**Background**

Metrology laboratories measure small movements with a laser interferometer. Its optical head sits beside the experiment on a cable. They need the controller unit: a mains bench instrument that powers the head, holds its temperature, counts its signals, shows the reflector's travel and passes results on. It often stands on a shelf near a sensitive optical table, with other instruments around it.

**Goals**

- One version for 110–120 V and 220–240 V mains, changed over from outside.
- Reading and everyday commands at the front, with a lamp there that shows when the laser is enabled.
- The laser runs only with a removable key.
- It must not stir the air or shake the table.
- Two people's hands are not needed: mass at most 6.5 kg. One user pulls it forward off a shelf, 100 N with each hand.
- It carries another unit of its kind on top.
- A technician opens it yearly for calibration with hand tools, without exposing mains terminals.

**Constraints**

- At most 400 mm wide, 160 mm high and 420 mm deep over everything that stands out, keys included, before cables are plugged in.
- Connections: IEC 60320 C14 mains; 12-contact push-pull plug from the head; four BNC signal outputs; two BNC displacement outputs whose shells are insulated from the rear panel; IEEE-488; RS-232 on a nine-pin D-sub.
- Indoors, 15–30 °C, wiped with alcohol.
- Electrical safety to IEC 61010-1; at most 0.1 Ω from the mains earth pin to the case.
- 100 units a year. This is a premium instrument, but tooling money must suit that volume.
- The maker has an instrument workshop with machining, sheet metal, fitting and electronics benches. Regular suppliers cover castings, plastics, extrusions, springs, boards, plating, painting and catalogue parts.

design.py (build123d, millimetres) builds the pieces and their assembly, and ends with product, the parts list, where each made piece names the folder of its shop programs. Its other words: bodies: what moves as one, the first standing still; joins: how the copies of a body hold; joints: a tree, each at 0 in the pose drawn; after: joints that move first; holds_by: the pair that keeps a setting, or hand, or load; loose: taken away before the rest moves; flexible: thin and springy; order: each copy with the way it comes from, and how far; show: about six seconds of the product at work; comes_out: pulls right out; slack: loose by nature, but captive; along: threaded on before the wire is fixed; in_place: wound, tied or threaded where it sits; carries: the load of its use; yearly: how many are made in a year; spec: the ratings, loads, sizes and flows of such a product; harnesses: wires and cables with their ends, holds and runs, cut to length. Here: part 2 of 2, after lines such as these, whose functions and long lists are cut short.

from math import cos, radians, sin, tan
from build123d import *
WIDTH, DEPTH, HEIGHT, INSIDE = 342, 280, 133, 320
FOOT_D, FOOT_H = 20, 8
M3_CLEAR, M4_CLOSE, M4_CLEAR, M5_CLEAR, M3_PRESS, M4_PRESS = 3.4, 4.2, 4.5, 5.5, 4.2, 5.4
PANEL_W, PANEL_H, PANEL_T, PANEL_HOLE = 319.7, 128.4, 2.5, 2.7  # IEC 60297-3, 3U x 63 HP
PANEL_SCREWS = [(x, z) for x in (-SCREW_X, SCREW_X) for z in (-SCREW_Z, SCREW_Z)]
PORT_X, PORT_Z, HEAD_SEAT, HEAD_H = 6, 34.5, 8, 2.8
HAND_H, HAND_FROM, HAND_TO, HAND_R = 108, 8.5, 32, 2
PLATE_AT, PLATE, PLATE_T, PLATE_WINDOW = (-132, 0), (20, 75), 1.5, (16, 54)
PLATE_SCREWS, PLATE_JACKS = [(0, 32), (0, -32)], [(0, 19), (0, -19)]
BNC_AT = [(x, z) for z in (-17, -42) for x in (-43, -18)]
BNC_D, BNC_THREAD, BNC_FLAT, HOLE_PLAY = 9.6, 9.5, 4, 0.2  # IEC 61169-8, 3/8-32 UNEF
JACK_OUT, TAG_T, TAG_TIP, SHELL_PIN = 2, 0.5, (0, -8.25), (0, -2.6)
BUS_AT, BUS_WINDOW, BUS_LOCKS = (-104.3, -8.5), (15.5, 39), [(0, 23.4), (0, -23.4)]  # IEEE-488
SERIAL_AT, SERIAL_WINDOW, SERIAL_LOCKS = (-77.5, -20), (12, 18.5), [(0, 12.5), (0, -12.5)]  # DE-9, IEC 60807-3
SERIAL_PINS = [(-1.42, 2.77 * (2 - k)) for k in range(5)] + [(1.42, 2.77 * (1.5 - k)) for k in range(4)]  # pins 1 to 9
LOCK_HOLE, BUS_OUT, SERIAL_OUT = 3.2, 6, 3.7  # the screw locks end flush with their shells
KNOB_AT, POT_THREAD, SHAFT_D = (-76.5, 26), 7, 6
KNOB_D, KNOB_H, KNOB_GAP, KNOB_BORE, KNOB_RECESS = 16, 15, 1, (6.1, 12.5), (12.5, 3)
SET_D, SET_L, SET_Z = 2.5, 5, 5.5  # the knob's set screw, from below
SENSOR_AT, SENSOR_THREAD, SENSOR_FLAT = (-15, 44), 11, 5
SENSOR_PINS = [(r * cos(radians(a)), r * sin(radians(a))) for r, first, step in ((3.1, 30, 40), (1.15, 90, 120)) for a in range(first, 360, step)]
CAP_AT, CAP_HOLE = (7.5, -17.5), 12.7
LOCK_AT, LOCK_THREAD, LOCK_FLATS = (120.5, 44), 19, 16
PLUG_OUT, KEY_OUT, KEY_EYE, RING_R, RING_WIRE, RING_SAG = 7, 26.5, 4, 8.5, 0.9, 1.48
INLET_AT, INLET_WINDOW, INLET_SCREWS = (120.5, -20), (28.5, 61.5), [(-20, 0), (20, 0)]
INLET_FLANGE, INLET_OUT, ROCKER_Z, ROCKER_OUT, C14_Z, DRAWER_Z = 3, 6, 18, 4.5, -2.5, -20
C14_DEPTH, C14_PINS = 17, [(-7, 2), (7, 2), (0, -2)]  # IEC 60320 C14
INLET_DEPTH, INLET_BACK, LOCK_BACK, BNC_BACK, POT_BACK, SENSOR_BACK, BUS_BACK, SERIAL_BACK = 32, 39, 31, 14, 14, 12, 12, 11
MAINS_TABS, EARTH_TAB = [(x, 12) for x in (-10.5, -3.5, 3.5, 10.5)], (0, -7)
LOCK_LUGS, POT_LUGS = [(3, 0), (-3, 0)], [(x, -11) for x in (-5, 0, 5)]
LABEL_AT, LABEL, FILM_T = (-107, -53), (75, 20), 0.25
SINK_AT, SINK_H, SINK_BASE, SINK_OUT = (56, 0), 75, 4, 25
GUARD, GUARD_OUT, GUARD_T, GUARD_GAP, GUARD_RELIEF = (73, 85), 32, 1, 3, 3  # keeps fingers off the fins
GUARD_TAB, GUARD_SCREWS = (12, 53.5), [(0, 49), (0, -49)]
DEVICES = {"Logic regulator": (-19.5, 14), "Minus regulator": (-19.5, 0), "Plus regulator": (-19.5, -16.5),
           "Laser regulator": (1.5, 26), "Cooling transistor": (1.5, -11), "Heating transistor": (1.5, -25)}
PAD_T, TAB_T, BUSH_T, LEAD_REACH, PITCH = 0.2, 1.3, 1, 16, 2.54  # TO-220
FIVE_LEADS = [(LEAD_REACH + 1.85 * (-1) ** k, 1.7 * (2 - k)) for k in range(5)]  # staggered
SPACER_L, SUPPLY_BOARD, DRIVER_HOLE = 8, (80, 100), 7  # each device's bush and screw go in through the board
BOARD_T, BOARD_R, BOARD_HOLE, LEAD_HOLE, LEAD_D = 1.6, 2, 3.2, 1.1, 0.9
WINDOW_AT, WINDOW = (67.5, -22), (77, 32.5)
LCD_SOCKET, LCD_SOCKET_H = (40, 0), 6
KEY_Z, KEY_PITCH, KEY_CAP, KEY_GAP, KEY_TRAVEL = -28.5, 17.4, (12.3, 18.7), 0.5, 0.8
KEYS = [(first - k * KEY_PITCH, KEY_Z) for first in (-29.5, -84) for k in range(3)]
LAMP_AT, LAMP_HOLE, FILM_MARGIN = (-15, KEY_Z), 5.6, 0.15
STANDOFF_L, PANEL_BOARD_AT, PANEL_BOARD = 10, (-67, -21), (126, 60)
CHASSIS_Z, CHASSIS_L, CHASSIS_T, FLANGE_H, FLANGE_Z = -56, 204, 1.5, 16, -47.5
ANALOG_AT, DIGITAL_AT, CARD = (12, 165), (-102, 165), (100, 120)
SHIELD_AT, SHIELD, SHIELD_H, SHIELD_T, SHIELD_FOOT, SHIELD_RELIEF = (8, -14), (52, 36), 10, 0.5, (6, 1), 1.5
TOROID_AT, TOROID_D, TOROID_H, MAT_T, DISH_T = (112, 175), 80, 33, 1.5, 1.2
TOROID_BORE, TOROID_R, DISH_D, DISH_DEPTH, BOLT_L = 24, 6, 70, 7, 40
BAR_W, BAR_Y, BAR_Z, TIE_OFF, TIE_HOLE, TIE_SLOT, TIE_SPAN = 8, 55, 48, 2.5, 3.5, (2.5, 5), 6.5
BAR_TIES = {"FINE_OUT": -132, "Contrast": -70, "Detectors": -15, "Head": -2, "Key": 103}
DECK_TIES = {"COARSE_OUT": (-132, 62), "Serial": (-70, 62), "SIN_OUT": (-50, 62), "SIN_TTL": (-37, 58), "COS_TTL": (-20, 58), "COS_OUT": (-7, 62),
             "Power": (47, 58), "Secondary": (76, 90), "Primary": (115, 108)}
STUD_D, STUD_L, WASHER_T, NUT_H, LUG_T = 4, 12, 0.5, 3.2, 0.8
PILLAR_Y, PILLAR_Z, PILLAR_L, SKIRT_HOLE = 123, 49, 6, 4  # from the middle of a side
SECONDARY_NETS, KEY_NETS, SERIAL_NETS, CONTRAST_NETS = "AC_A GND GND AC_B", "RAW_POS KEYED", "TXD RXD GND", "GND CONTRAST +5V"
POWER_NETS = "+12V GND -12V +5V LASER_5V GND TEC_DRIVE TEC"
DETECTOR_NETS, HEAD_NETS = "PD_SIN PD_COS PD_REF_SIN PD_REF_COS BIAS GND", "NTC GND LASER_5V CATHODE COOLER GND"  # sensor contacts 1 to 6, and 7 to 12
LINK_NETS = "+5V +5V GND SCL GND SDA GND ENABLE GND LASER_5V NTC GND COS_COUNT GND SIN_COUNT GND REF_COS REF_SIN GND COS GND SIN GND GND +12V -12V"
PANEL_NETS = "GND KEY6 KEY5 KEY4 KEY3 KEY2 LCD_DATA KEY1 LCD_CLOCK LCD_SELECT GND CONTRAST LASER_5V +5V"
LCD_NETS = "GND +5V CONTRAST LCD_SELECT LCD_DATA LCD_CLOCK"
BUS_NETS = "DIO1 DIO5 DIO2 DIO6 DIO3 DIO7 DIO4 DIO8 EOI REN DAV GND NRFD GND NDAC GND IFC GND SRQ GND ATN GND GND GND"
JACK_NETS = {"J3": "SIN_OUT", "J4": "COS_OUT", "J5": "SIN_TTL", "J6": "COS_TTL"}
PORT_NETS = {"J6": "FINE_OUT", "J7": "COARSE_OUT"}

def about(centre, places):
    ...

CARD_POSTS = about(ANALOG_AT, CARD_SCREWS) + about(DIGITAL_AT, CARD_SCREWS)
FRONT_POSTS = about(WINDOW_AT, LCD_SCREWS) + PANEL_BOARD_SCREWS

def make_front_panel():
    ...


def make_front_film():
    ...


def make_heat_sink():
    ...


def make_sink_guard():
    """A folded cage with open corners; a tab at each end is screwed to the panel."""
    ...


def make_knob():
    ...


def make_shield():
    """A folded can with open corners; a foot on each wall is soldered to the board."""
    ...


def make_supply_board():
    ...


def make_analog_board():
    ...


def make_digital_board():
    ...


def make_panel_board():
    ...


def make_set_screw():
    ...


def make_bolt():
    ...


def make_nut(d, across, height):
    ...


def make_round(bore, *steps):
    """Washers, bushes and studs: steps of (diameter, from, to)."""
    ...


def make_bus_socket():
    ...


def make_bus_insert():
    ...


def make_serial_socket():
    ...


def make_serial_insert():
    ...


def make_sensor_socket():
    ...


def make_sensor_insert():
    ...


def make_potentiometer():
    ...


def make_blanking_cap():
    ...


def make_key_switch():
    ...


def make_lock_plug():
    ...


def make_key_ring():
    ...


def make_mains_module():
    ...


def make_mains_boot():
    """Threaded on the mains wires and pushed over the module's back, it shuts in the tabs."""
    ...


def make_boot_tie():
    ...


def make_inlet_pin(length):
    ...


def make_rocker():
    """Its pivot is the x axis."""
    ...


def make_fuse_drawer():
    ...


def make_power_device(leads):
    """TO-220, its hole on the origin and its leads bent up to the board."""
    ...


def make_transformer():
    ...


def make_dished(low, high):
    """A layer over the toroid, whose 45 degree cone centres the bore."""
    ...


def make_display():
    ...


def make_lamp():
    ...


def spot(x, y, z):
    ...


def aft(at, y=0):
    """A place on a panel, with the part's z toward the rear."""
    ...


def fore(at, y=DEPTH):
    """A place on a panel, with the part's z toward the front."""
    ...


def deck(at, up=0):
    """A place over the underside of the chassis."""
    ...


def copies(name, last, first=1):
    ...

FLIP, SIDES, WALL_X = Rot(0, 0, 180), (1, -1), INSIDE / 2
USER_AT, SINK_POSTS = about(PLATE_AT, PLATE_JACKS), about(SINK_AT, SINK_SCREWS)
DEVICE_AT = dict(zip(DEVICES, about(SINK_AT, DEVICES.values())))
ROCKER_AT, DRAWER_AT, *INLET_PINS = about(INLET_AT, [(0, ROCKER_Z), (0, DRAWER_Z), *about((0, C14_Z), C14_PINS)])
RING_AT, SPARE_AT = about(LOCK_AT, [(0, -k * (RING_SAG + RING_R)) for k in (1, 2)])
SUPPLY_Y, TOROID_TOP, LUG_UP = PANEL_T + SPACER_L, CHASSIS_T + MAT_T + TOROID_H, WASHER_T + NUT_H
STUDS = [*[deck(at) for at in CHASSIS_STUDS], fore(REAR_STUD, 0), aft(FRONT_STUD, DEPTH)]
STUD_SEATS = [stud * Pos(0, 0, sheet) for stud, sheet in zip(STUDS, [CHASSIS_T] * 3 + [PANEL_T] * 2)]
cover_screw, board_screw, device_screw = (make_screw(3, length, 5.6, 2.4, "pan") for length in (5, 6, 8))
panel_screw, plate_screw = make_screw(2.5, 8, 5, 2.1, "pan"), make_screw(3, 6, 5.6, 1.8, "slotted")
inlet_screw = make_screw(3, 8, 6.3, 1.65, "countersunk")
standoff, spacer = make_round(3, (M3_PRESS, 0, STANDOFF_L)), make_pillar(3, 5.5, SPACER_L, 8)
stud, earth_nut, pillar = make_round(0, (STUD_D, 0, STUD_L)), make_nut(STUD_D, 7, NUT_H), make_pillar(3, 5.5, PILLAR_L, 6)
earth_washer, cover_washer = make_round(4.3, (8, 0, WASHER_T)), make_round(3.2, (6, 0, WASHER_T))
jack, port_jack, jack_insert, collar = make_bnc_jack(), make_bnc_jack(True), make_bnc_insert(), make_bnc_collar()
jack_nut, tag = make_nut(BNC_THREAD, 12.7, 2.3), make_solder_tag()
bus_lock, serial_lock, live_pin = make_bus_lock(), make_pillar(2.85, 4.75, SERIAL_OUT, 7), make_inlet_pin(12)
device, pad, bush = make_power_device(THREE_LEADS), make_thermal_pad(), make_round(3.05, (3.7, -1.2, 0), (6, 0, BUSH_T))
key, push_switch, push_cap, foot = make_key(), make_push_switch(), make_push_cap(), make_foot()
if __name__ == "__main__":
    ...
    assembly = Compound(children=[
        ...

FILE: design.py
        *[aft(at, -PLATE_T) * Rot(0, 0, 50) * plate_screw for at in about(PLATE_AT, PLATE_SCREWS)],  # Plate screw
        *[aft(at, -PLATE_T) * collar for at in USER_AT],  # Port jack collar
        *[aft(at, -JACK_OUT) * port_jack for at in USER_AT],  # Port jack
        *[aft(at, -JACK_OUT) * jack_insert for at in USER_AT],  # Port jack insert
        *[aft(at) * jack for at in BNC_AT],  # BNC jack
        *[aft(at) * jack_insert for at in BNC_AT],  # BNC insert
        *[fore(at, PANEL_T) * tag for at in BNC_AT],  # Solder tag
        *[fore(at, PANEL_T + TAG_T) * jack_nut for at in BNC_AT],  # Jack nut
        *[fore(at, 0) * jack_nut for at in USER_AT],  # Jack nut
        aft(BUS_AT) * make_bus_socket(),  # Bus socket-1
        aft(BUS_AT) * make_bus_insert(),  # Bus insert-1
        *[aft(at) * bus_lock for at in about(BUS_AT, BUS_LOCKS)],  # Bus screw lock
        aft(SERIAL_AT) * make_serial_socket(),  # Serial socket-1
        aft(SERIAL_AT) * make_serial_insert(),  # Serial insert-1
        *[aft(at) * serial_lock for at in about(SERIAL_AT, SERIAL_LOCKS)],  # Serial screw lock
        aft(SENSOR_AT) * make_sensor_socket(),  # Sensor socket-1
        aft(SENSOR_AT) * make_sensor_insert(),  # Sensor insert-1
        fore(SENSOR_AT, PANEL_T) * make_nut(SENSOR_THREAD, 13, 2),  # Sensor nut-1
        aft(CAP_AT) * make_blanking_cap(),  # Blanking cap-1
        aft(KNOB_AT) * make_potentiometer(),  # Potentiometer-1
        aft(KNOB_AT) * make_round(0, (4.95, -8, 3.6), (SHAFT_D, 3.6, 13)),  # Potentiometer shaft-1
        fore(KNOB_AT, PANEL_T) * make_round(POT_THREAD + HOLE_PLAY, (12, 0, WASHER_T)),  # Potentiometer washer-1
        aft(KNOB_AT) * make_nut(POT_THREAD, 10, 2),  # Potentiometer nut-1
        aft(KNOB_AT, -KNOB_GAP) * make_knob(),  # Knob-1
        aft(KNOB_AT, -KNOB_GAP - SET_Z) * Rot(90, 0, 0) * Pos(0, 0, SHAFT_D / 2 + SET_L) * make_set_screw(),  # Set screw-1
        aft(LOCK_AT) * make_key_switch(),  # Key switch-1
        aft(LOCK_AT) * make_lock_plug(),  # Lock plug-1
        fore(LOCK_AT, PANEL_T) * make_nut(LOCK_THREAD, 22, 3),  # Key switch nut-1
        aft(LOCK_AT, -KEY_OUT) * key,  # Key-1
        aft(SPARE_AT, -KEY_OUT) * Rot(-90, 0, 0) * key,  # Key-2
        aft(RING_AT, -KEY_OUT) * make_key_ring(),  # Key ring-1
        aft(INLET_AT) * make_mains_module(),  # Mains module-1
        aft(INLET_AT) * make_mains_boot(),  # Mains boot-1
        aft(INLET_AT) * make_boot_tie(),  # Boot tie-1
        *[aft(at, C14_DEPTH - INLET_OUT) * live_pin for at in INLET_PINS[:2]],  # Inlet pin
        aft(INLET_PINS[2], C14_DEPTH - INLET_OUT) * make_inlet_pin(15),  # Inlet earth pin-1
        aft(ROCKER_AT, -ROCKER_OUT) * make_rocker(),  # Rocker-1
        aft(DRAWER_AT) * make_fuse_drawer(),  # Fuse drawer-1
        *[aft(at, -INLET_FLANGE) * inlet_screw for at in about(INLET_AT, INLET_SCREWS)],  # Inlet screw
        aft(SINK_AT) * make_heat_sink(),  # Heat sink-1
        aft(SINK_AT) * make_sink_guard(),  # Sink guard-1
        *[aft(at, -GUARD_T) * plate_screw for at in about(SINK_AT, GUARD_SCREWS)],  # Plate screw
        *[fore(at, PANEL_T) * spacer for at in SINK_POSTS],  # Spacer
        *[fore(at, 0) * FLIP * pad for at in DEVICE_AT.values()],  # Thermal pad
        fore(DEVICE_AT["Plus regulator"], PAD_T) * FLIP * device,  # Plus regulator-1
        fore(DEVICE_AT["Minus regulator"], PAD_T) * FLIP * device,  # Minus regulator-1
        fore(DEVICE_AT["Logic regulator"], PAD_T) * FLIP * make_power_device(FIVE_LEADS),  # Logic regulator-1
        fore(DEVICE_AT["Laser regulator"], PAD_T) * FLIP * device,  # Laser regulator-1
        fore(DEVICE_AT["Cooling transistor"], PAD_T) * FLIP * device,  # Cooling transistor-1
        fore(DEVICE_AT["Heating transistor"], PAD_T) * FLIP * device,  # Heating transistor-1
        *[fore(at, PAD_T + TAB_T) * bush for at in DEVICE_AT.values()],  # Shoulder washer
        *[fore(at, PAD_T + TAB_T + BUSH_T) * device_screw for at in DEVICE_AT.values()],  # Device screw
        fore(SINK_AT, SUPPLY_Y) * make_supply_board(),  # Supply board-1
        *[fore(at, SUPPLY_Y + BOARD_T) * board_screw for at in SINK_POSTS],  # Board screw
        *[deck(at) * standoff for at in CARD_POSTS],  # Standoff
        deck(ANALOG_AT, STANDOFF_L) * make_analog_board(),  # Analog board-1
        deck(ANALOG_AT, STANDOFF_L + BOARD_T) * Pos(*SHIELD_AT) * make_shield(),  # Shield-1
        deck(DIGITAL_AT, STANDOFF_L) * make_digital_board(),  # Digital board-1
        *[deck(at, STANDOFF_L + BOARD_T) * board_screw for at in CARD_POSTS],  # Board screw
        deck(TOROID_AT, CHASSIS_T + MAT_T) * make_transformer(),  # Transformer-1
        deck(TOROID_AT, CHASSIS_T) * make_round(M5_CLEAR, (DISH_D, 0, MAT_T)),  # Rubber mat-1
        deck(TOROID_AT, TOROID_TOP) * make_dished(0, MAT_T),  # Upper mat-1
        deck(TOROID_AT, TOROID_TOP) * make_dished(MAT_T, MAT_T + DISH_T),  # Clamp disc-1
        deck(TOROID_AT) * Rot(180, 0, 0) * make_bolt(),  # Clamp bolt-1
        deck(TOROID_AT, TOROID_TOP + MAT_T + DISH_T - DISH_DEPTH) * make_nut(5, 8, 6.2),  # Clamp nut-1
        *[place * stud for place in STUDS],  # Earth stud
        *[seat * Pos(0, 0, up) * earth_washer for up in (0, LUG_UP + LUG_T) for seat in STUD_SEATS],  # Toothed washer
        *[seat * Pos(0, 0, up + WASHER_T) * earth_nut for up in (0, LUG_UP + LUG_T) for seat in STUD_SEATS],  # Earth nut
        aft((0, 0), DEPTH) * make_front_panel(),  # Front panel-1
        aft((0, 0), DEPTH + FILM_T) * make_front_film(),  # Front film-1
        *[fore(at, DEPTH + FILM_T) * panel_screw for at in PANEL_SCREWS],  # Panel screw
        *[aft(at, DEPTH) * standoff for at in FRONT_POSTS],  # Standoff
        fore(WINDOW_AT) * make_display(),  # Display-1
        aft((0, 0), DEPTH - STANDOFF_L) * make_panel_board(),  # Panel board-1
        *[aft(at, DEPTH - STANDOFF_L - BOARD_T) * board_screw for at in FRONT_POSTS],  # Board screw
        *[fore(at) * push_switch for at in KEYS],  # Push switch
        *[fore(at) * push_cap for at in KEYS],  # Push button
        fore(LAMP_AT) * make_lamp(),  # Laser lamp-1
    ])


def made(folder, material, finish):
    return {"folder": folder, "material": material, "finish": finish}


def bought(name, material, finish, grams, *threads):
    return {"bought": name, "material": material, "finish": finish, "grams": grams, "threads": list(threads)}


def thread(male, d, pitch, z0, z1, at=(0, 0)):
    return {"male": male, "d": d, "pitch": pitch, "from": [*at, z0], "to": [*at, z1]}


def put(names, way=None, travel=40):
    return {"put": [names] if isinstance(names, str) else names, **({"from": way, "travel": travel} if way else {})}


def side_copies(name, side, count=4):
    return copies(name, side * count, (side - 1) * count + 1)


def nutted(numbers, way):
    return [put([f"{name}-{k}" for k in numbers], way) for name in ("Toothed washer", "Earth nut")]


def lug(k, out):
    seat = STUD_SEATS[k - 1] * Pos(0, 0, LUG_UP)
    return {"on": f"Earth stud-{k}", "by": "ring M4", "at": seat.position, "out": out, "row": seat.z_axis.direction}


def plug(card, ref, **more):
    return {"board": f"{card} board-1", "ref": ref, **more}


def terminals(copy, by, at, y, places):
    """Wire ends behind the rear panel, numbered from 1."""
    pins = {str(k): spot(x, y, z) for k, (x, z) in enumerate(about(at, places), 1)}
    return {"on": copy, "by": by, "at": [sum(v) / len(pins) for v in zip(*pins.values())], "out": FORE, "pins": pins}


def tie(name):
    """Ties are closed last, once the boot is on."""
    if name in BAR_TIES:
        copy, at = "Lacing bar-1", spot(BAR_TIES[name], BAR_Y, BAR_Z - BAR_W / 2 - TIE_OFF)
    else:
        copy, at = "Chassis-1", deck(DECK_TIES[name], CHASSIS_T + TIE_OFF).position
    return {"tie": copy, "at": at, "along": LEFT if name == "Key" else FORE, "after": "Mains boot-1"}


def harness(name, after, a, b, lengths, cover=None):
    """One free length, or one on each side of a tie."""
    holds = {"tie": tie(name)} if len(lengths) > 1 else {}
    run = ["a", lengths[0], *holds, *lengths[1:], "b"]
    return {"name": name, "after": after, "ends": {"a": a, "b": b}, "holds": holds, "runs": [{"via": run, "cover": cover} if cover else run]}


def loom(name, after, a, b, lengths, nets, size, colours, amps, cover=None):
    # Every wire is given the current of the most loaded one
    wires = [[net, f"a.{k}", f"b.{k}", f"{size} {colour}", amps] for k, (net, colour) in enumerate(zip(nets.split(), colours.split()), 1)]
    return {**harness(name, after, a, b, lengths, cover), "wires": wires}


def ribbon(name, after, a, b, length, nets):
    cores = [[net, str(k), str(k), "grey", 0.15 if net == "+5V" else 0.05] for k, net in enumerate(nets.split(), 1)]
    return {**harness(name, after, a, b, [length]), "cables": [{"kind": f"ribbon {len(cores)}-way", "from": "a", "to": "b", "cores": cores}]}


def screened(name, a, b, lengths, nets, kind, d, colours):
    """The last net is the screen's, on a black tail."""
    cores = [[net, str(k), str(k), colour, 0.06] for k, (net, colour) in enumerate(zip(nets.split(), [*colours.split(), "black"]), 1)]
    return {**harness(name, ON_BENCH, a, b, lengths), "cables": [{"kind": kind, "d": d, "from": "a", "to": "b", "cores": cores}]}


def coax(net, a, card, ref, lengths):
    return screened(net, a, plug(card, ref, keyed="numbered sleeve", after=REAR_ON), lengths, f"{net} GND", "coax RG178", 1.8, "white")


ON_BENCH, REAR_ON, FRONT_ON = "Device screw-1", "Panel screw-1", "Panel screw-5"  # the rear panel is soldered while it is loose, and plugged in once it is on
UP, DOWN, AFT, FORE, RIGHT, LEFT = [0, 0, 1], [0, 0, -1], [0, -1, 0], [0, 1, 0], [1, 0, 0], [-1, 0, 0]
SHEET, PROFILE, GREY = "aluminium 5052-H32", "aluminium 6063-T6", "#8b8f8c paint"
BNC, PORT_BNC = "BNC bulkhead jack 50 ohm, 3/8-32", "insulated BNC bulkhead jack 50 ohm, 3/8-32"
BUS, SERIAL = "IEEE-488 socket, 24 contacts, for ribbon cable", "D-sub DE-9 socket, solder cups, 4-40 inserts"
SENSOR, POT = "push-pull panel socket, 12 contacts, 2 A", "potentiometer 10k linear, 6 mm shaft"
LOCK, PUSH = "key switch 19 mm, off-on 90 degrees with detent, 30 V 1 A", "momentary key switch with cap and return spring, 24 V 50 mA"
MAINS = "IEC C14 power entry module 250 V 4 A with two-pole rocker switch, two fuses T250 mA and voltage selector"  # T500 mA at 115 V
BUTTONS = ["clear", "adjust", "measure", "function", "cursor", "return"]
EARTH_WIRE = "PE", "0.75 mm2", "green-yellow", 0
SLANT = Vector(-1, -1).normalized()
LEADS_AT = deck(TOROID_AT, CHASSIS_T + MAT_T + TOROID_H / 2).position

product = {
    "name": "Laser interferometer controller",
    "yearly": 100,
    "pieces": {
        "Chassis": made("chassis", SHEET, "aluminium"),
        "Side wall": made("side_wall", PROFILE, "aluminium"),
        "Rail": made("rail", PROFILE, "aluminium"),
        "Lacing bar": made("lacing_bar", "aluminium 6061-T6", "aluminium"),
        "Threaded strip": made("threaded_strip", "mild steel S235", "zinc steel"),
        "Cover": made("cover", "steel DC01", "#e6d9be paint"),
        "Trim": made("trim", "aluminium 6061-T6", GREY),
        "Handle": made("handle", "aluminium A356", GREY),
        "Rear panel": made("rear_panel", SHEET, "brushed aluminium"),
        "Front panel": made("front_panel", SHEET, "aluminium"),
        "Front film": made("front_film", "PET", "#c3c8cb plastic"),
        "Label": made("label", "PET", "white plastic"),
        "Port plate": made("port_plate", SHEET, "aluminium"),
        "Heat sink": made("heat_sink", "aluminium 6061-T6", "#1b1b1e anodised"),
        "Sink guard": made("sink_guard", "stainless steel 304", "stainless steel"),
        "Knob": made("knob", "acetal (POM)", "black plastic"),
        "Shield": made("shield", "steel DC01", "tin"),
        "Supply board": made("supply_board", "FR4", "green"),
        "Analog board": made("analog_board", "FR4", "green"),
        "Digital board": made("digital_board", "FR4", "green"),
        "Panel board": made("panel_board", "FR4", "green"),
        "Rail screw": {"bought": "ISO7380 M4x12"},
        "Bar screw": {"bought": "ISO7380 M4x12"},
        "Chassis screw": {"bought": "ISO7380 M4x8"},
        "Chassis nut": {"bought": "CLINCH M4"},
        "Panel screw": {"bought": "ISO7045 M2.5x8"},
        "Panel nut": {"bought": "CLINCH M3"},
        "Wall nut": {"bought": "CLINCH M3"},
        "Cover screw": {"bought": "ISO7045 M3x5"},
        "Board screw": {"bought": "ISO7045 M3x6"},
        "Device screw": {"bought": "ISO7045 M3x8"},
        "Standoff": {"bought": "STANDOFF M3x10"},
        "Set screw": {"bought": "ISO4026 M2.5x5"},
        "Clamp bolt": {"bought": f"ISO4017 M5x{BOLT_L}"},
        "Clamp nut": {"bought": "ISO7040 M5"},
        "Earth stud": {"bought": "STUD M4x12"},
        "Earth nut": {"bought": "ISO4032 M4"},
        "Foot": {"bought": "FOOT 20x8"},
        "Toothed washer": bought("toothed lock washer DIN 6798 A 4.3", "spring steel", "zinc steel", 0.2),
        "Cover washer": bought("toothed lock washer 3.2 x 6", "spring steel", "zinc steel", 0.1),
        "Cover pillar": bought("hexagon spacer M3x6, male and female", "brass", "nickel", 1.4, thread(True, 3, 0.5, 0, -6), thread(False, 3, 0.5, PILLAR_L, PILLAR_L / 5)),
        "Trim screw": bought("low-head socket screw DIN 7984 M4x16", "stainless steel 304", "stainless steel", 2, thread(True, 4, 0.7, 0, -16)),
        "Handle screw": bought("low-head socket screw DIN 7984 M4x20", "stainless steel 304", "stainless steel", 2.4, thread(True, 4, 0.7, 0, -20)),
        "Plate screw": bought("slotted pan-head screw ISO 1580 M3x6", "steel", "zinc steel", 0.6, thread(True, 3, 0.5, 0, -6)),
        "Inlet screw": bought("cross-recessed countersunk screw ISO 7046 M3x8", "steel", "zinc steel", 0.6, thread(True, 3, 0.5, -1.65, -8)),
        "Spacer": bought("hexagon spacer M3x8, male and female", "brass", "nickel", 2, thread(True, 3, 0.5, 0, -8), thread(False, 3, 0.5, SPACER_L, SPACER_L / 5)),
        "BNC jack": bought(BNC, "brass", "nickel", 8, thread(True, BNC_THREAD, 0.794, 0, -9)),
        "BNC insert": bought(BNC, "PTFE", "white plastic", 1),
        "Port jack": bought(PORT_BNC, "brass", "nickel", 5),
        "Port jack insert": bought(PORT_BNC, "PTFE", "white plastic", 1),
        "Port jack collar": bought(PORT_BNC, "PA6", "#d6cb93 plastic", 1, thread(True, BNC_THREAD, 0.794, 0, -8)),
        "Solder tag": bought("locking solder tag washer 3/8", "brass", "tin", 0.5),
        "Jack nut": bought("panel nut 3/8-32", "brass", "nickel", 1.4, thread(False, BNC_THREAD, 0.794, 0, 2.3)),
        "Bus socket": bought(BUS, "steel", "nickel", 12, *[thread(False, 3, 0.5, -PANEL_T, -PANEL_T - 4, at) for at in BUS_LOCKS]),
        "Bus insert": {**bought(BUS, "PBT-GF30", "#a9adb0 plastic", 6), "inside": "black plastic"},
        "Bus screw lock": bought("IEEE-488 screw lock M3.5, M3 stud", "steel", "blackened steel", 2, thread(True, 3, 0.5, 0, -7), thread(False, 3.5, 0.6, BUS_OUT, 1)),
        "Serial socket": bought(SERIAL, "steel", "nickel", 5, *[thread(False, 2.85, 0.635, -PANEL_T, -PANEL_T - 4, at) for at in SERIAL_LOCKS]),
        "Serial insert": bought(SERIAL, "PBT-GF30", "#a9adb0 plastic", 2),
        "Serial screw lock": bought("D-sub screw lock 4-40", "brass", "nickel", 1, thread(True, 2.85, 0.635, 0, -7), thread(False, 2.85, 0.635, SERIAL_OUT, 1)),
        "Sensor socket": bought(SENSOR, "brass", "nickel", 6, thread(True, SENSOR_THREAD, 0.75, 0, -9)),
        "Sensor insert": bought(SENSOR, "PBT-GF30", "black plastic", 2),
        "Sensor nut": bought("panel nut M11x0.75", "brass", "nickel", 1, thread(False, SENSOR_THREAD, 0.75, 0, 2)),
        "Blanking cap": {**bought("snap-in hole plug for a 12.7 hole", "spring steel", "chrome", 1.5), "flexible": True},
        "Potentiometer": bought(POT, "steel", "zinc steel", 7, thread(True, POT_THREAD, 0.75, -PANEL_T - WASHER_T, 3.5)),
        "Potentiometer shaft": bought(POT, "aluminium", "aluminium", 1.5),
        "Potentiometer washer": bought("toothed lock washer 7.2 x 12", "spring steel", "zinc steel", 0.3),
        "Potentiometer nut": bought("panel nut M7x0.75", "steel", "zinc steel", 0.8, thread(False, POT_THREAD, 0.75, 0, 2)),
        "Key switch": bought(LOCK, "zinc", "chrome", 30, thread(True, LOCK_THREAD, 1, 0, -16)),
        "Lock plug": bought(LOCK, "zinc", "chrome", 10),
        "Key switch nut": bought("panel nut M19x1", "brass", "nickel", 3.5, thread(False, LOCK_THREAD, 1, 0, 3)),
        "Key": bought("cut key", "brass", "nickel", 6),
        "Key ring": bought("split key ring 18 x 0.9", "spring steel", "nickel", 0.3),
        "Mains module": bought(MAINS, "PA6-GF30 V0", "black plastic", 45),
        "Inlet pin": bought(MAINS, "brass", "nickel", 1),
        "Inlet earth pin": bought(MAINS, "brass", "nickel", 1),
        "Rocker": bought(MAINS, "PA6 V0", "black plastic", 2),
        "Fuse drawer": bought(MAINS, "PA6-GF30 V0", "black plastic", 8),
        "Mains boot": {**bought("insulating boot for a power entry module, soft PVC", "PVC", "black plastic", 14), "flexible": True},
        "Boot tie": {**bought("cable tie 3.6 x 250", "PA6", "white plastic", 1), "flexible": True},
        "Plus regulator": bought("regulator L7812, TO-220, 0.8 W", "epoxy", "black plastic", 2),
        "Minus regulator": bought("pass transistor TIP42C, TO-220, 0.5 W", "epoxy", "black plastic", 2),
        "Logic regulator": bought("step-down regulator LM2575-5.0, TO-220, 0.5 W", "epoxy", "black plastic", 2),
        "Laser regulator": bought("regulator L7805, TO-220, 1.4 W", "epoxy", "black plastic", 2),
        "Cooling transistor": bought("transistor TIP120, TO-220, 7.3 W", "epoxy", "black plastic", 2),
        "Heating transistor": bought("transistor TIP125, TO-220, 7.3 W", "epoxy", "black plastic", 2),  # only one of the pair conducts at a time
        "Thermal pad": bought("self-adhesive insulating thermal pad TO-220, 18 x 13 x 0.2", "silicone", "grey rubber", 0.1),
        "Shoulder washer": bought("nylon shoulder washer TO-220, M3", "PA6", "white plastic", 0.1),
        "Transformer": bought("toroidal safety transformer 50 VA, 2 x 115 V to 2 x 15 V, with leads and thermal fuse", "copper", "black plastic", 650),
        "Rubber mat": bought("toroid mounting pad 70 x 1.5", "rubber CR", "black rubber", 8),
        "Upper mat": bought("toroid mounting pad 70 x 1.5, as the dish presses it in", "rubber CR", "black rubber", 8),
        "Clamp disc": bought("dished toroid mounting disc 70", "steel", "zinc steel", 36),
        "Display": bought("reflective graphic LCD module 160 x 64, serial TTL inputs, 5 V 0.05 W", "glass", "#5c625e plastic", 60),
        "Push switch": bought(PUSH, "PBT-GF30", "black plastic", 1.5),
        "Push button": bought(PUSH, "ABS", "black plastic", 1),
        "Laser lamp": bought("LED lamp 5 mm, red, milky lens, 2 V 10 mA", "epoxy", "white plastic", 0.3),
    },
    "bodies": {
        "case": [],
        "knob": ["Knob-1", "Potentiometer shaft-1", "Set screw-1"],
        "plug": ["Lock plug-1"],
        "key": ["Key-1"],
        "ring": ["Key ring-1"],
        "spare key": ["Key-2"],
        "rocker": ["Rocker-1"],
        "drawer": ["Fuse drawer-1"],
        **{name: [cap] for name, cap in zip(BUTTONS, copies("Push button", 6))},
    },
    "joins": [
        *[[copy, "Chassis-1", "press"] for copy in copies("Standoff", 10) + copies("Chassis nut", 6) + copies("Earth stud", 3)],
        *[[copy, "Front panel-1", "press"] for copy in copies("Standoff", 20, 11) + ["Earth stud-5"]],
        *[[copy, "Rear panel-1", "press"] for copy in copies("Panel nut", 6) + ["Earth stud-4"]],
        *[[copy, f"Side wall-{k}", "press"] for k in (1, 2) for copy in side_copies("Wall nut", k)],
        *[[copy, "Cover-2", "glue"] for copy in copies("Foot", 4)],
        *[[f"{name}-1", "Supply board-1", "solder"] for name in DEVICES],
        *[[copy, "Panel board-1", "solder"] for copy in copies("Push switch", 6) + ["Laser lamp-1"]],
        ["Shield-1", "Analog board-1", "solder"],
        ["Mains boot-1", "Mains module-1", "press"], ["Boot tie-1", "Mains boot-1", "tie"],
        ["Front film-1", "Front panel-1", "glue"],
        ["Label-1", "Rear panel-1", "glue"],
        ["Blanking cap-1", "Rear panel-1", "snap"],
    ],
    "joints": [
        {"name": "contrast", "type": "hinge", "on": "case", "moves": "knob", "at": aft(KNOB_AT).position, "axis": FORE, "range": [-200, 70],
         "holds_by": ["Potentiometer-1", "Potentiometer shaft-1"]},
        {"name": "laser key", "type": "hinge", "on": "case", "moves": "plug", "at": aft(LOCK_AT).position, "axis": FORE, "range": [0, 90],
         "holds_by": ["Key switch-1", "Lock plug-1"]},
        # The tumblers free the key only at off; ring and spare key dangle every way and have one hinge each
        {"name": "draw key", "type": "slide", "on": "plug", "moves": "key", "at": aft(LOCK_AT).position, "axis": AFT, "range": [0, 15], "loose": True},
        {"name": "ring", "type": "hinge", "on": "key", "moves": "ring", "at": aft(LOCK_AT, -KEY_OUT).position, "axis": FORE, "slack": True},
        {"name": "spare key", "type": "hinge", "on": "ring", "moves": "spare key", "at": aft(RING_AT, -KEY_OUT).position, "axis": FORE, "slack": True},
        {"name": "mains", "type": "hinge", "on": "case", "moves": "rocker", "at": aft(ROCKER_AT, -ROCKER_OUT).position, "axis": LEFT, "range": [0, 20],
         "holds_by": ["Mains module-1", "Rocker-1"]},
        {"name": "fuse drawer", "type": "slide", "on": "case", "moves": "drawer", "at": aft(DRAWER_AT).position, "axis": AFT, "range": [0, 26], "comes_out": True,
         "holds_by": ["Mains module-1", "Fuse drawer-1"]},
        # Each switch's own spring returns its button
        *[{"name": name, "type": "slide", "on": "case", "moves": name, "at": fore(at).position, "axis": AFT, "range": [0, KEY_TRAVEL]} for name, at in zip(BUTTONS, KEYS)],
    ],
    "order": [
        put("Chassis-1"),
        put(copies("Standoff", 10) + copies("Earth stud", 3), DOWN), *nutted([1, 2, 3], UP),
        put(copies("Chassis nut", 3), LEFT, 5), put(copies("Chassis nut", 6, 4), RIGHT, 5),
        *[put(name, UP) for name in ("Rubber mat-1", "Transformer-1", "Upper mat-1", "Clamp disc-1")],
        put("Clamp bolt-1", DOWN, 55), put("Clamp nut-1", UP),
        *[{"group": f"side {k}", "steps": [
            put(f"Side wall-{k}"), put(side_copies("Wall nut", k), inner), *[put(side_copies(name, k), outer) for name in ("Cover washer", "Cover pillar")]]}
          for k, inner, outer in ((1, LEFT, RIGHT), (2, RIGHT, LEFT))],
        put("@side 1", RIGHT), put(copies("Chassis screw", 3), RIGHT),
        put(copies("Rail", 4) + ["Lacing bar-1"], LEFT), put(copies("Rail screw", 8) + ["Bar screw-1"], RIGHT), put(copies("Threaded strip", 4), LEFT, INSIDE + 10),
        put("@side 2", LEFT), put(copies("Chassis screw", 6, 4) + copies("Rail screw", 16, 9) + ["Bar screw-2"], LEFT),
        {"group": "analog", "steps": [put("Analog board-1"), put("Shield-1", UP)]},
        put("@analog", UP, 130), put("Digital board-1", UP, 130), put(copies("Board screw", 14, 5), UP),
        {"group": "user port", "steps": [
            put("Port plate-1"),
            *[put([f"Port jack collar-{k}", f"Port jack-{k}", f"Port jack insert-{k}"], AFT) for k in (1, 2)],
            put(copies("Jack nut", 6, 5), FORE)]},
        {"group": "rear", "steps": [
            put("Rear panel-1"), put(copies("Panel nut", 6), FORE), put("Earth stud-4", AFT), *nutted([4], FORE),
            *[put([f"BNC jack-{k}", f"BNC insert-{k}"], AFT) for k in range(1, 5)],
            put(copies("Solder tag", 4), FORE), put(copies("Jack nut", 4), FORE),
            put("@user port", AFT), put(copies("Plate screw", 2), AFT),
            put(["Bus socket-1", "Bus insert-1"], FORE), put(copies("Bus screw lock", 2), AFT),
            put(["Serial socket-1", "Serial insert-1"], FORE), put(copies("Serial screw lock", 2), AFT),
            put(["Sensor socket-1", "Sensor insert-1"], AFT), put("Sensor nut-1", FORE),
            put("Potentiometer washer-1", FORE), put(["Potentiometer-1", "Potentiometer shaft-1"], FORE),
            put("Potentiometer nut-1", AFT), put("Knob-1", AFT), put("Set screw-1", DOWN, 8),
            put(["Key switch-1", "Lock plug-1"], AFT), put("Key switch nut-1", FORE),
            put(["Mains module-1", "Rocker-1", "Fuse drawer-1", "Inlet earth pin-1", *copies("Inlet pin", 2)], AFT, 50), put(copies("Inlet screw", 2), AFT),
            put(["Blanking cap-1", "Label-1"], AFT),
            put("Heat sink-1", AFT), put(copies("Spacer", 4), FORE),
            put("Sink guard-1", AFT), put(copies("Plate screw", 4, 3), AFT),
            # The devices hang loose in the board until they are screwed down through it, and are soldered last
            {"group": "supply", "steps": [put("Supply board-1"), put([f"{name}-1" for name in DEVICES], AFT)]},
            put(copies("Thermal pad", 6), FORE), put("@supply", FORE), put(copies("Board screw", 4), FORE),
            put(copies("Shoulder washer", 6), FORE), put(copies("Device screw", 6), FORE), *nutted([9], FORE)]},
        put("@rear", AFT, 60), put(copies("Panel screw", 4), AFT),
        *nutted([6, 7], UP), put("Mains boot-1", FORE, 30), {"put": ["Boot tie-1"], "in_place": "tied"},
        {"group": "keypad", "steps": [
            put("Panel board-1"), put("Laser lamp-1", FORE),
            *[put([f"Push switch-{k}", f"Push button-{k}"], FORE) for k in range(1, 7)]]},
        {"group": "front", "steps": [
            put("Front panel-1"), put(copies("Standoff", 20, 11) + ["Earth stud-5"], FORE), *nutted([5], AFT), put("Front film-1", FORE),
            put("Display-1", AFT), put("@keypad", AFT), put(copies("Board screw", 24, 15), AFT)]},
        put("@front", FORE), put(copies("Panel screw", 8, 5), FORE),
        *nutted([8], UP), *nutted([10], AFT),
        put(copies("Handle", 2), FORE),
        {"put": copies("Handle screw", 2), "path": [[0, 21, 0], [-20, 0, 0]]},
        {"put": copies("Handle screw", 4, 3), "path": [[0, 21, 0], [20, 0, 0]]},
        put(copies("Trim", 2), AFT), put(copies("Trim screw", 4), AFT),
        # The laser's current is set before the covers close its trimmer off from the user
        put("Cover-2", DOWN), put("Cover-1", UP),
        put(copies("Cover washer", 12, 9), RIGHT), put(copies("Cover screw", 4), RIGHT),
        put(copies("Cover washer", 16, 13), LEFT), put(copies("Cover screw", 8, 5), LEFT), put(copies("Foot", 4), DOWN),
        put("Key-1", AFT), {"put": ["Key ring-1"], "in_place": "opened"}, {"put": ["Key-2"], "along": "Key ring-1"},
    ],
    "harnesses": [
        loom("Earth", REAR_ON, terminals("Mains module-1", "spade 4.8", INLET_AT, INLET_BACK, [EARTH_TAB]), lug(1, AFT), [85], *EARTH_WIRE),
        loom("Rear earth", ON_BENCH, lug(4, LEFT), {**lug(2, AFT), "after": REAR_ON}, [65], *EARTH_WIRE),
        loom("Front earth", FRONT_ON, lug(5, DOWN), lug(3, FORE), [60], *EARTH_WIRE),
        loom("Primary", REAR_ON, terminals("Mains module-1", "spade 4.8", INLET_AT, INLET_BACK, MAINS_TABS),
             {"on": "Transformer-1", "by": "lead", "at": LEADS_AT + Vector(AFT) * TOROID_D / 2, "out": AFT, "row": RIGHT},
             [80, 36], "L L_115 N_115 N", "0.5 mm2", "brown violet grey blue", 0.15, "sleeve"),
        loom("Secondary", REAR_ON, {"on": "Transformer-1", "by": "lead", "at": LEADS_AT + SLANT * TOROID_D / 2, "out": SLANT, "row": DOWN}, plug("Supply", "J1"),
             [65, 90], SECONDARY_NETS, "0.5 mm2", "red black yellow orange", 1.2, "sleeve"),
        loom("Key", ON_BENCH, terminals("Key switch-1", "solder", LOCK_AT, LOCK_BACK, LOCK_LUGS), plug("Supply", "J3"),
             [35, 45], KEY_NETS, "AWG24", "red orange", 0.1, "twisted"),
        loom("Power", REAR_ON, plug("Supply", "J2"), plug("Analog", "J1"), [40, 80], POWER_NETS, "AWG22", "yellow black blue red orange black white violet", 0.4, "ties"),
        screened("Detectors", terminals("Sensor insert-1", "solder", SENSOR_AT, SENSOR_BACK, SENSOR_PINS[:6]), plug("Analog", "J2", after=REAR_ON),
                 [43, 135], DETECTOR_NETS, "5x0.08 screened cable", 3.6, "white brown green yellow grey"),
        loom("Head", ON_BENCH, terminals("Sensor insert-1", "solder", SENSOR_AT, SENSOR_BACK, SENSOR_PINS[6:]), plug("Analog", "J8", after=REAR_ON),
             [48, 125], HEAD_NETS, "AWG26", "pink black orange blue violet black", 0.4, "twisted"),

        loom("Serial", ON_BENCH, terminals("Serial insert-1", "solder", SERIAL_AT, SERIAL_BACK, [SERIAL_PINS[pin - 1] for pin in (2, 3, 5)]),
             plug("Digital", "J4", after=REAR_ON), [65, 70], SERIAL_NETS, "AWG26", "white green black", 0.01, "twisted"),
        loom("Contrast", ON_BENCH, terminals("Potentiometer-1", "solder", KNOB_AT, POT_BACK, POT_LUGS), plug("Digital", "J5", after=REAR_ON),
             [55, 115], CONTRAST_NETS, "AWG26", "black yellow red", 0.01, "twisted"),
        *[coax(net, terminals(jack, "solder", at, BNC_BACK, [(0, 0), TAG_TIP]), "Analog", ref, lengths)
          for (ref, net), jack, at, lengths in zip(JACK_NETS.items(), copies("BNC insert", 4), BNC_AT, ([65, 85], [65, 75], [47, 75], [48, 75]))],
        *[coax(net, terminals(jack, "solder", at, BNC_BACK - JACK_OUT, [(0, 0), SHELL_PIN]), "Digital", ref, lengths)
          for (ref, net), jack, at, lengths in zip(PORT_NETS.items(), copies("Port jack", 2), USER_AT, ([55, 115], [65, 75]))],
        ribbon("Bus", ON_BENCH, {"on": "Bus insert-1", "by": "IDC 2x12", "at": aft(BUS_AT, BUS_BACK).position, "out": FORE, "row": DOWN, "exit": RIGHT},
               plug("Digital", "J3", exit=AFT, after=REAR_ON), 145, BUS_NETS),
        ribbon("Link", REAR_ON, plug("Analog", "J7", exit=LEFT), plug("Digital", "J1", exit=RIGHT), 40, LINK_NETS),
        ribbon("Keypad", FRONT_ON, plug("Panel", "J1", exit=DOWN), plug("Digital", "J2", exit=FORE), 70, PANEL_NETS),
        loom("Display", "Board screw-15", plug("Panel", "J2"),
             {"on": "Display-1", "by": "JST PH 6", "at": (fore(WINDOW_AT) * Pos(*LCD_SOCKET, -STANDOFF_L - BOARD_T - LCD_SOCKET_H)).position, "out": AFT, "row": UP},
             [70], LCD_NETS, "AWG26", "black red yellow white green blue", 0.01),
    ],
    "show": [
        {"move": {"mains": 20}, "seconds": 0.6},
        {"move": {"laser key": 90, "ring": -45, "spare key": -45}, "seconds": 1.4},
        {"light": True, "seconds": 0.8},
        {"move": {"contrast": -150}, "seconds": 1.2},
        *[{"move": {name: travel}, "seconds": 0.4} for name in ("clear", "measure") for travel in (KEY_TRAVEL, 0)],
    ],
    "carries": [{"on": ["Cover-1"], "newtons": 50}],
    "spec": {
        "size": [WIDTH, None, HEIGHT + FOOT_H], "grams": 5500, "volts": 230, "watts": 25, "ip": 20, "range_c": [15, 30],
        "hot": {"Heating transistor-1": 85},  # at full heating: 7.3 W through its pad, on a sink at 65 C
        "vacuum": [], "wetted": [], "meets": [],
        "loads": [{"on": copy, "newtons": 100, "way": FORE, "at": spot(s * (WALL_X + PORT_X), DEPTH + HAND_TO, 0)} for copy, s in zip(copies("Handle", 2), SIDES)],
        "mates": [
            ["Mains module-1", "IEC 60320 C14"], ["Bus socket-1", "IEEE-488"], ["Serial socket-1", "D-sub DE-9"], ["Sensor socket-1", "push-pull 12"],
            *[[copy, "BNC jack"] for copy in copies("BNC jack", 4) + copies("Port jack", 2)]],
    },
}
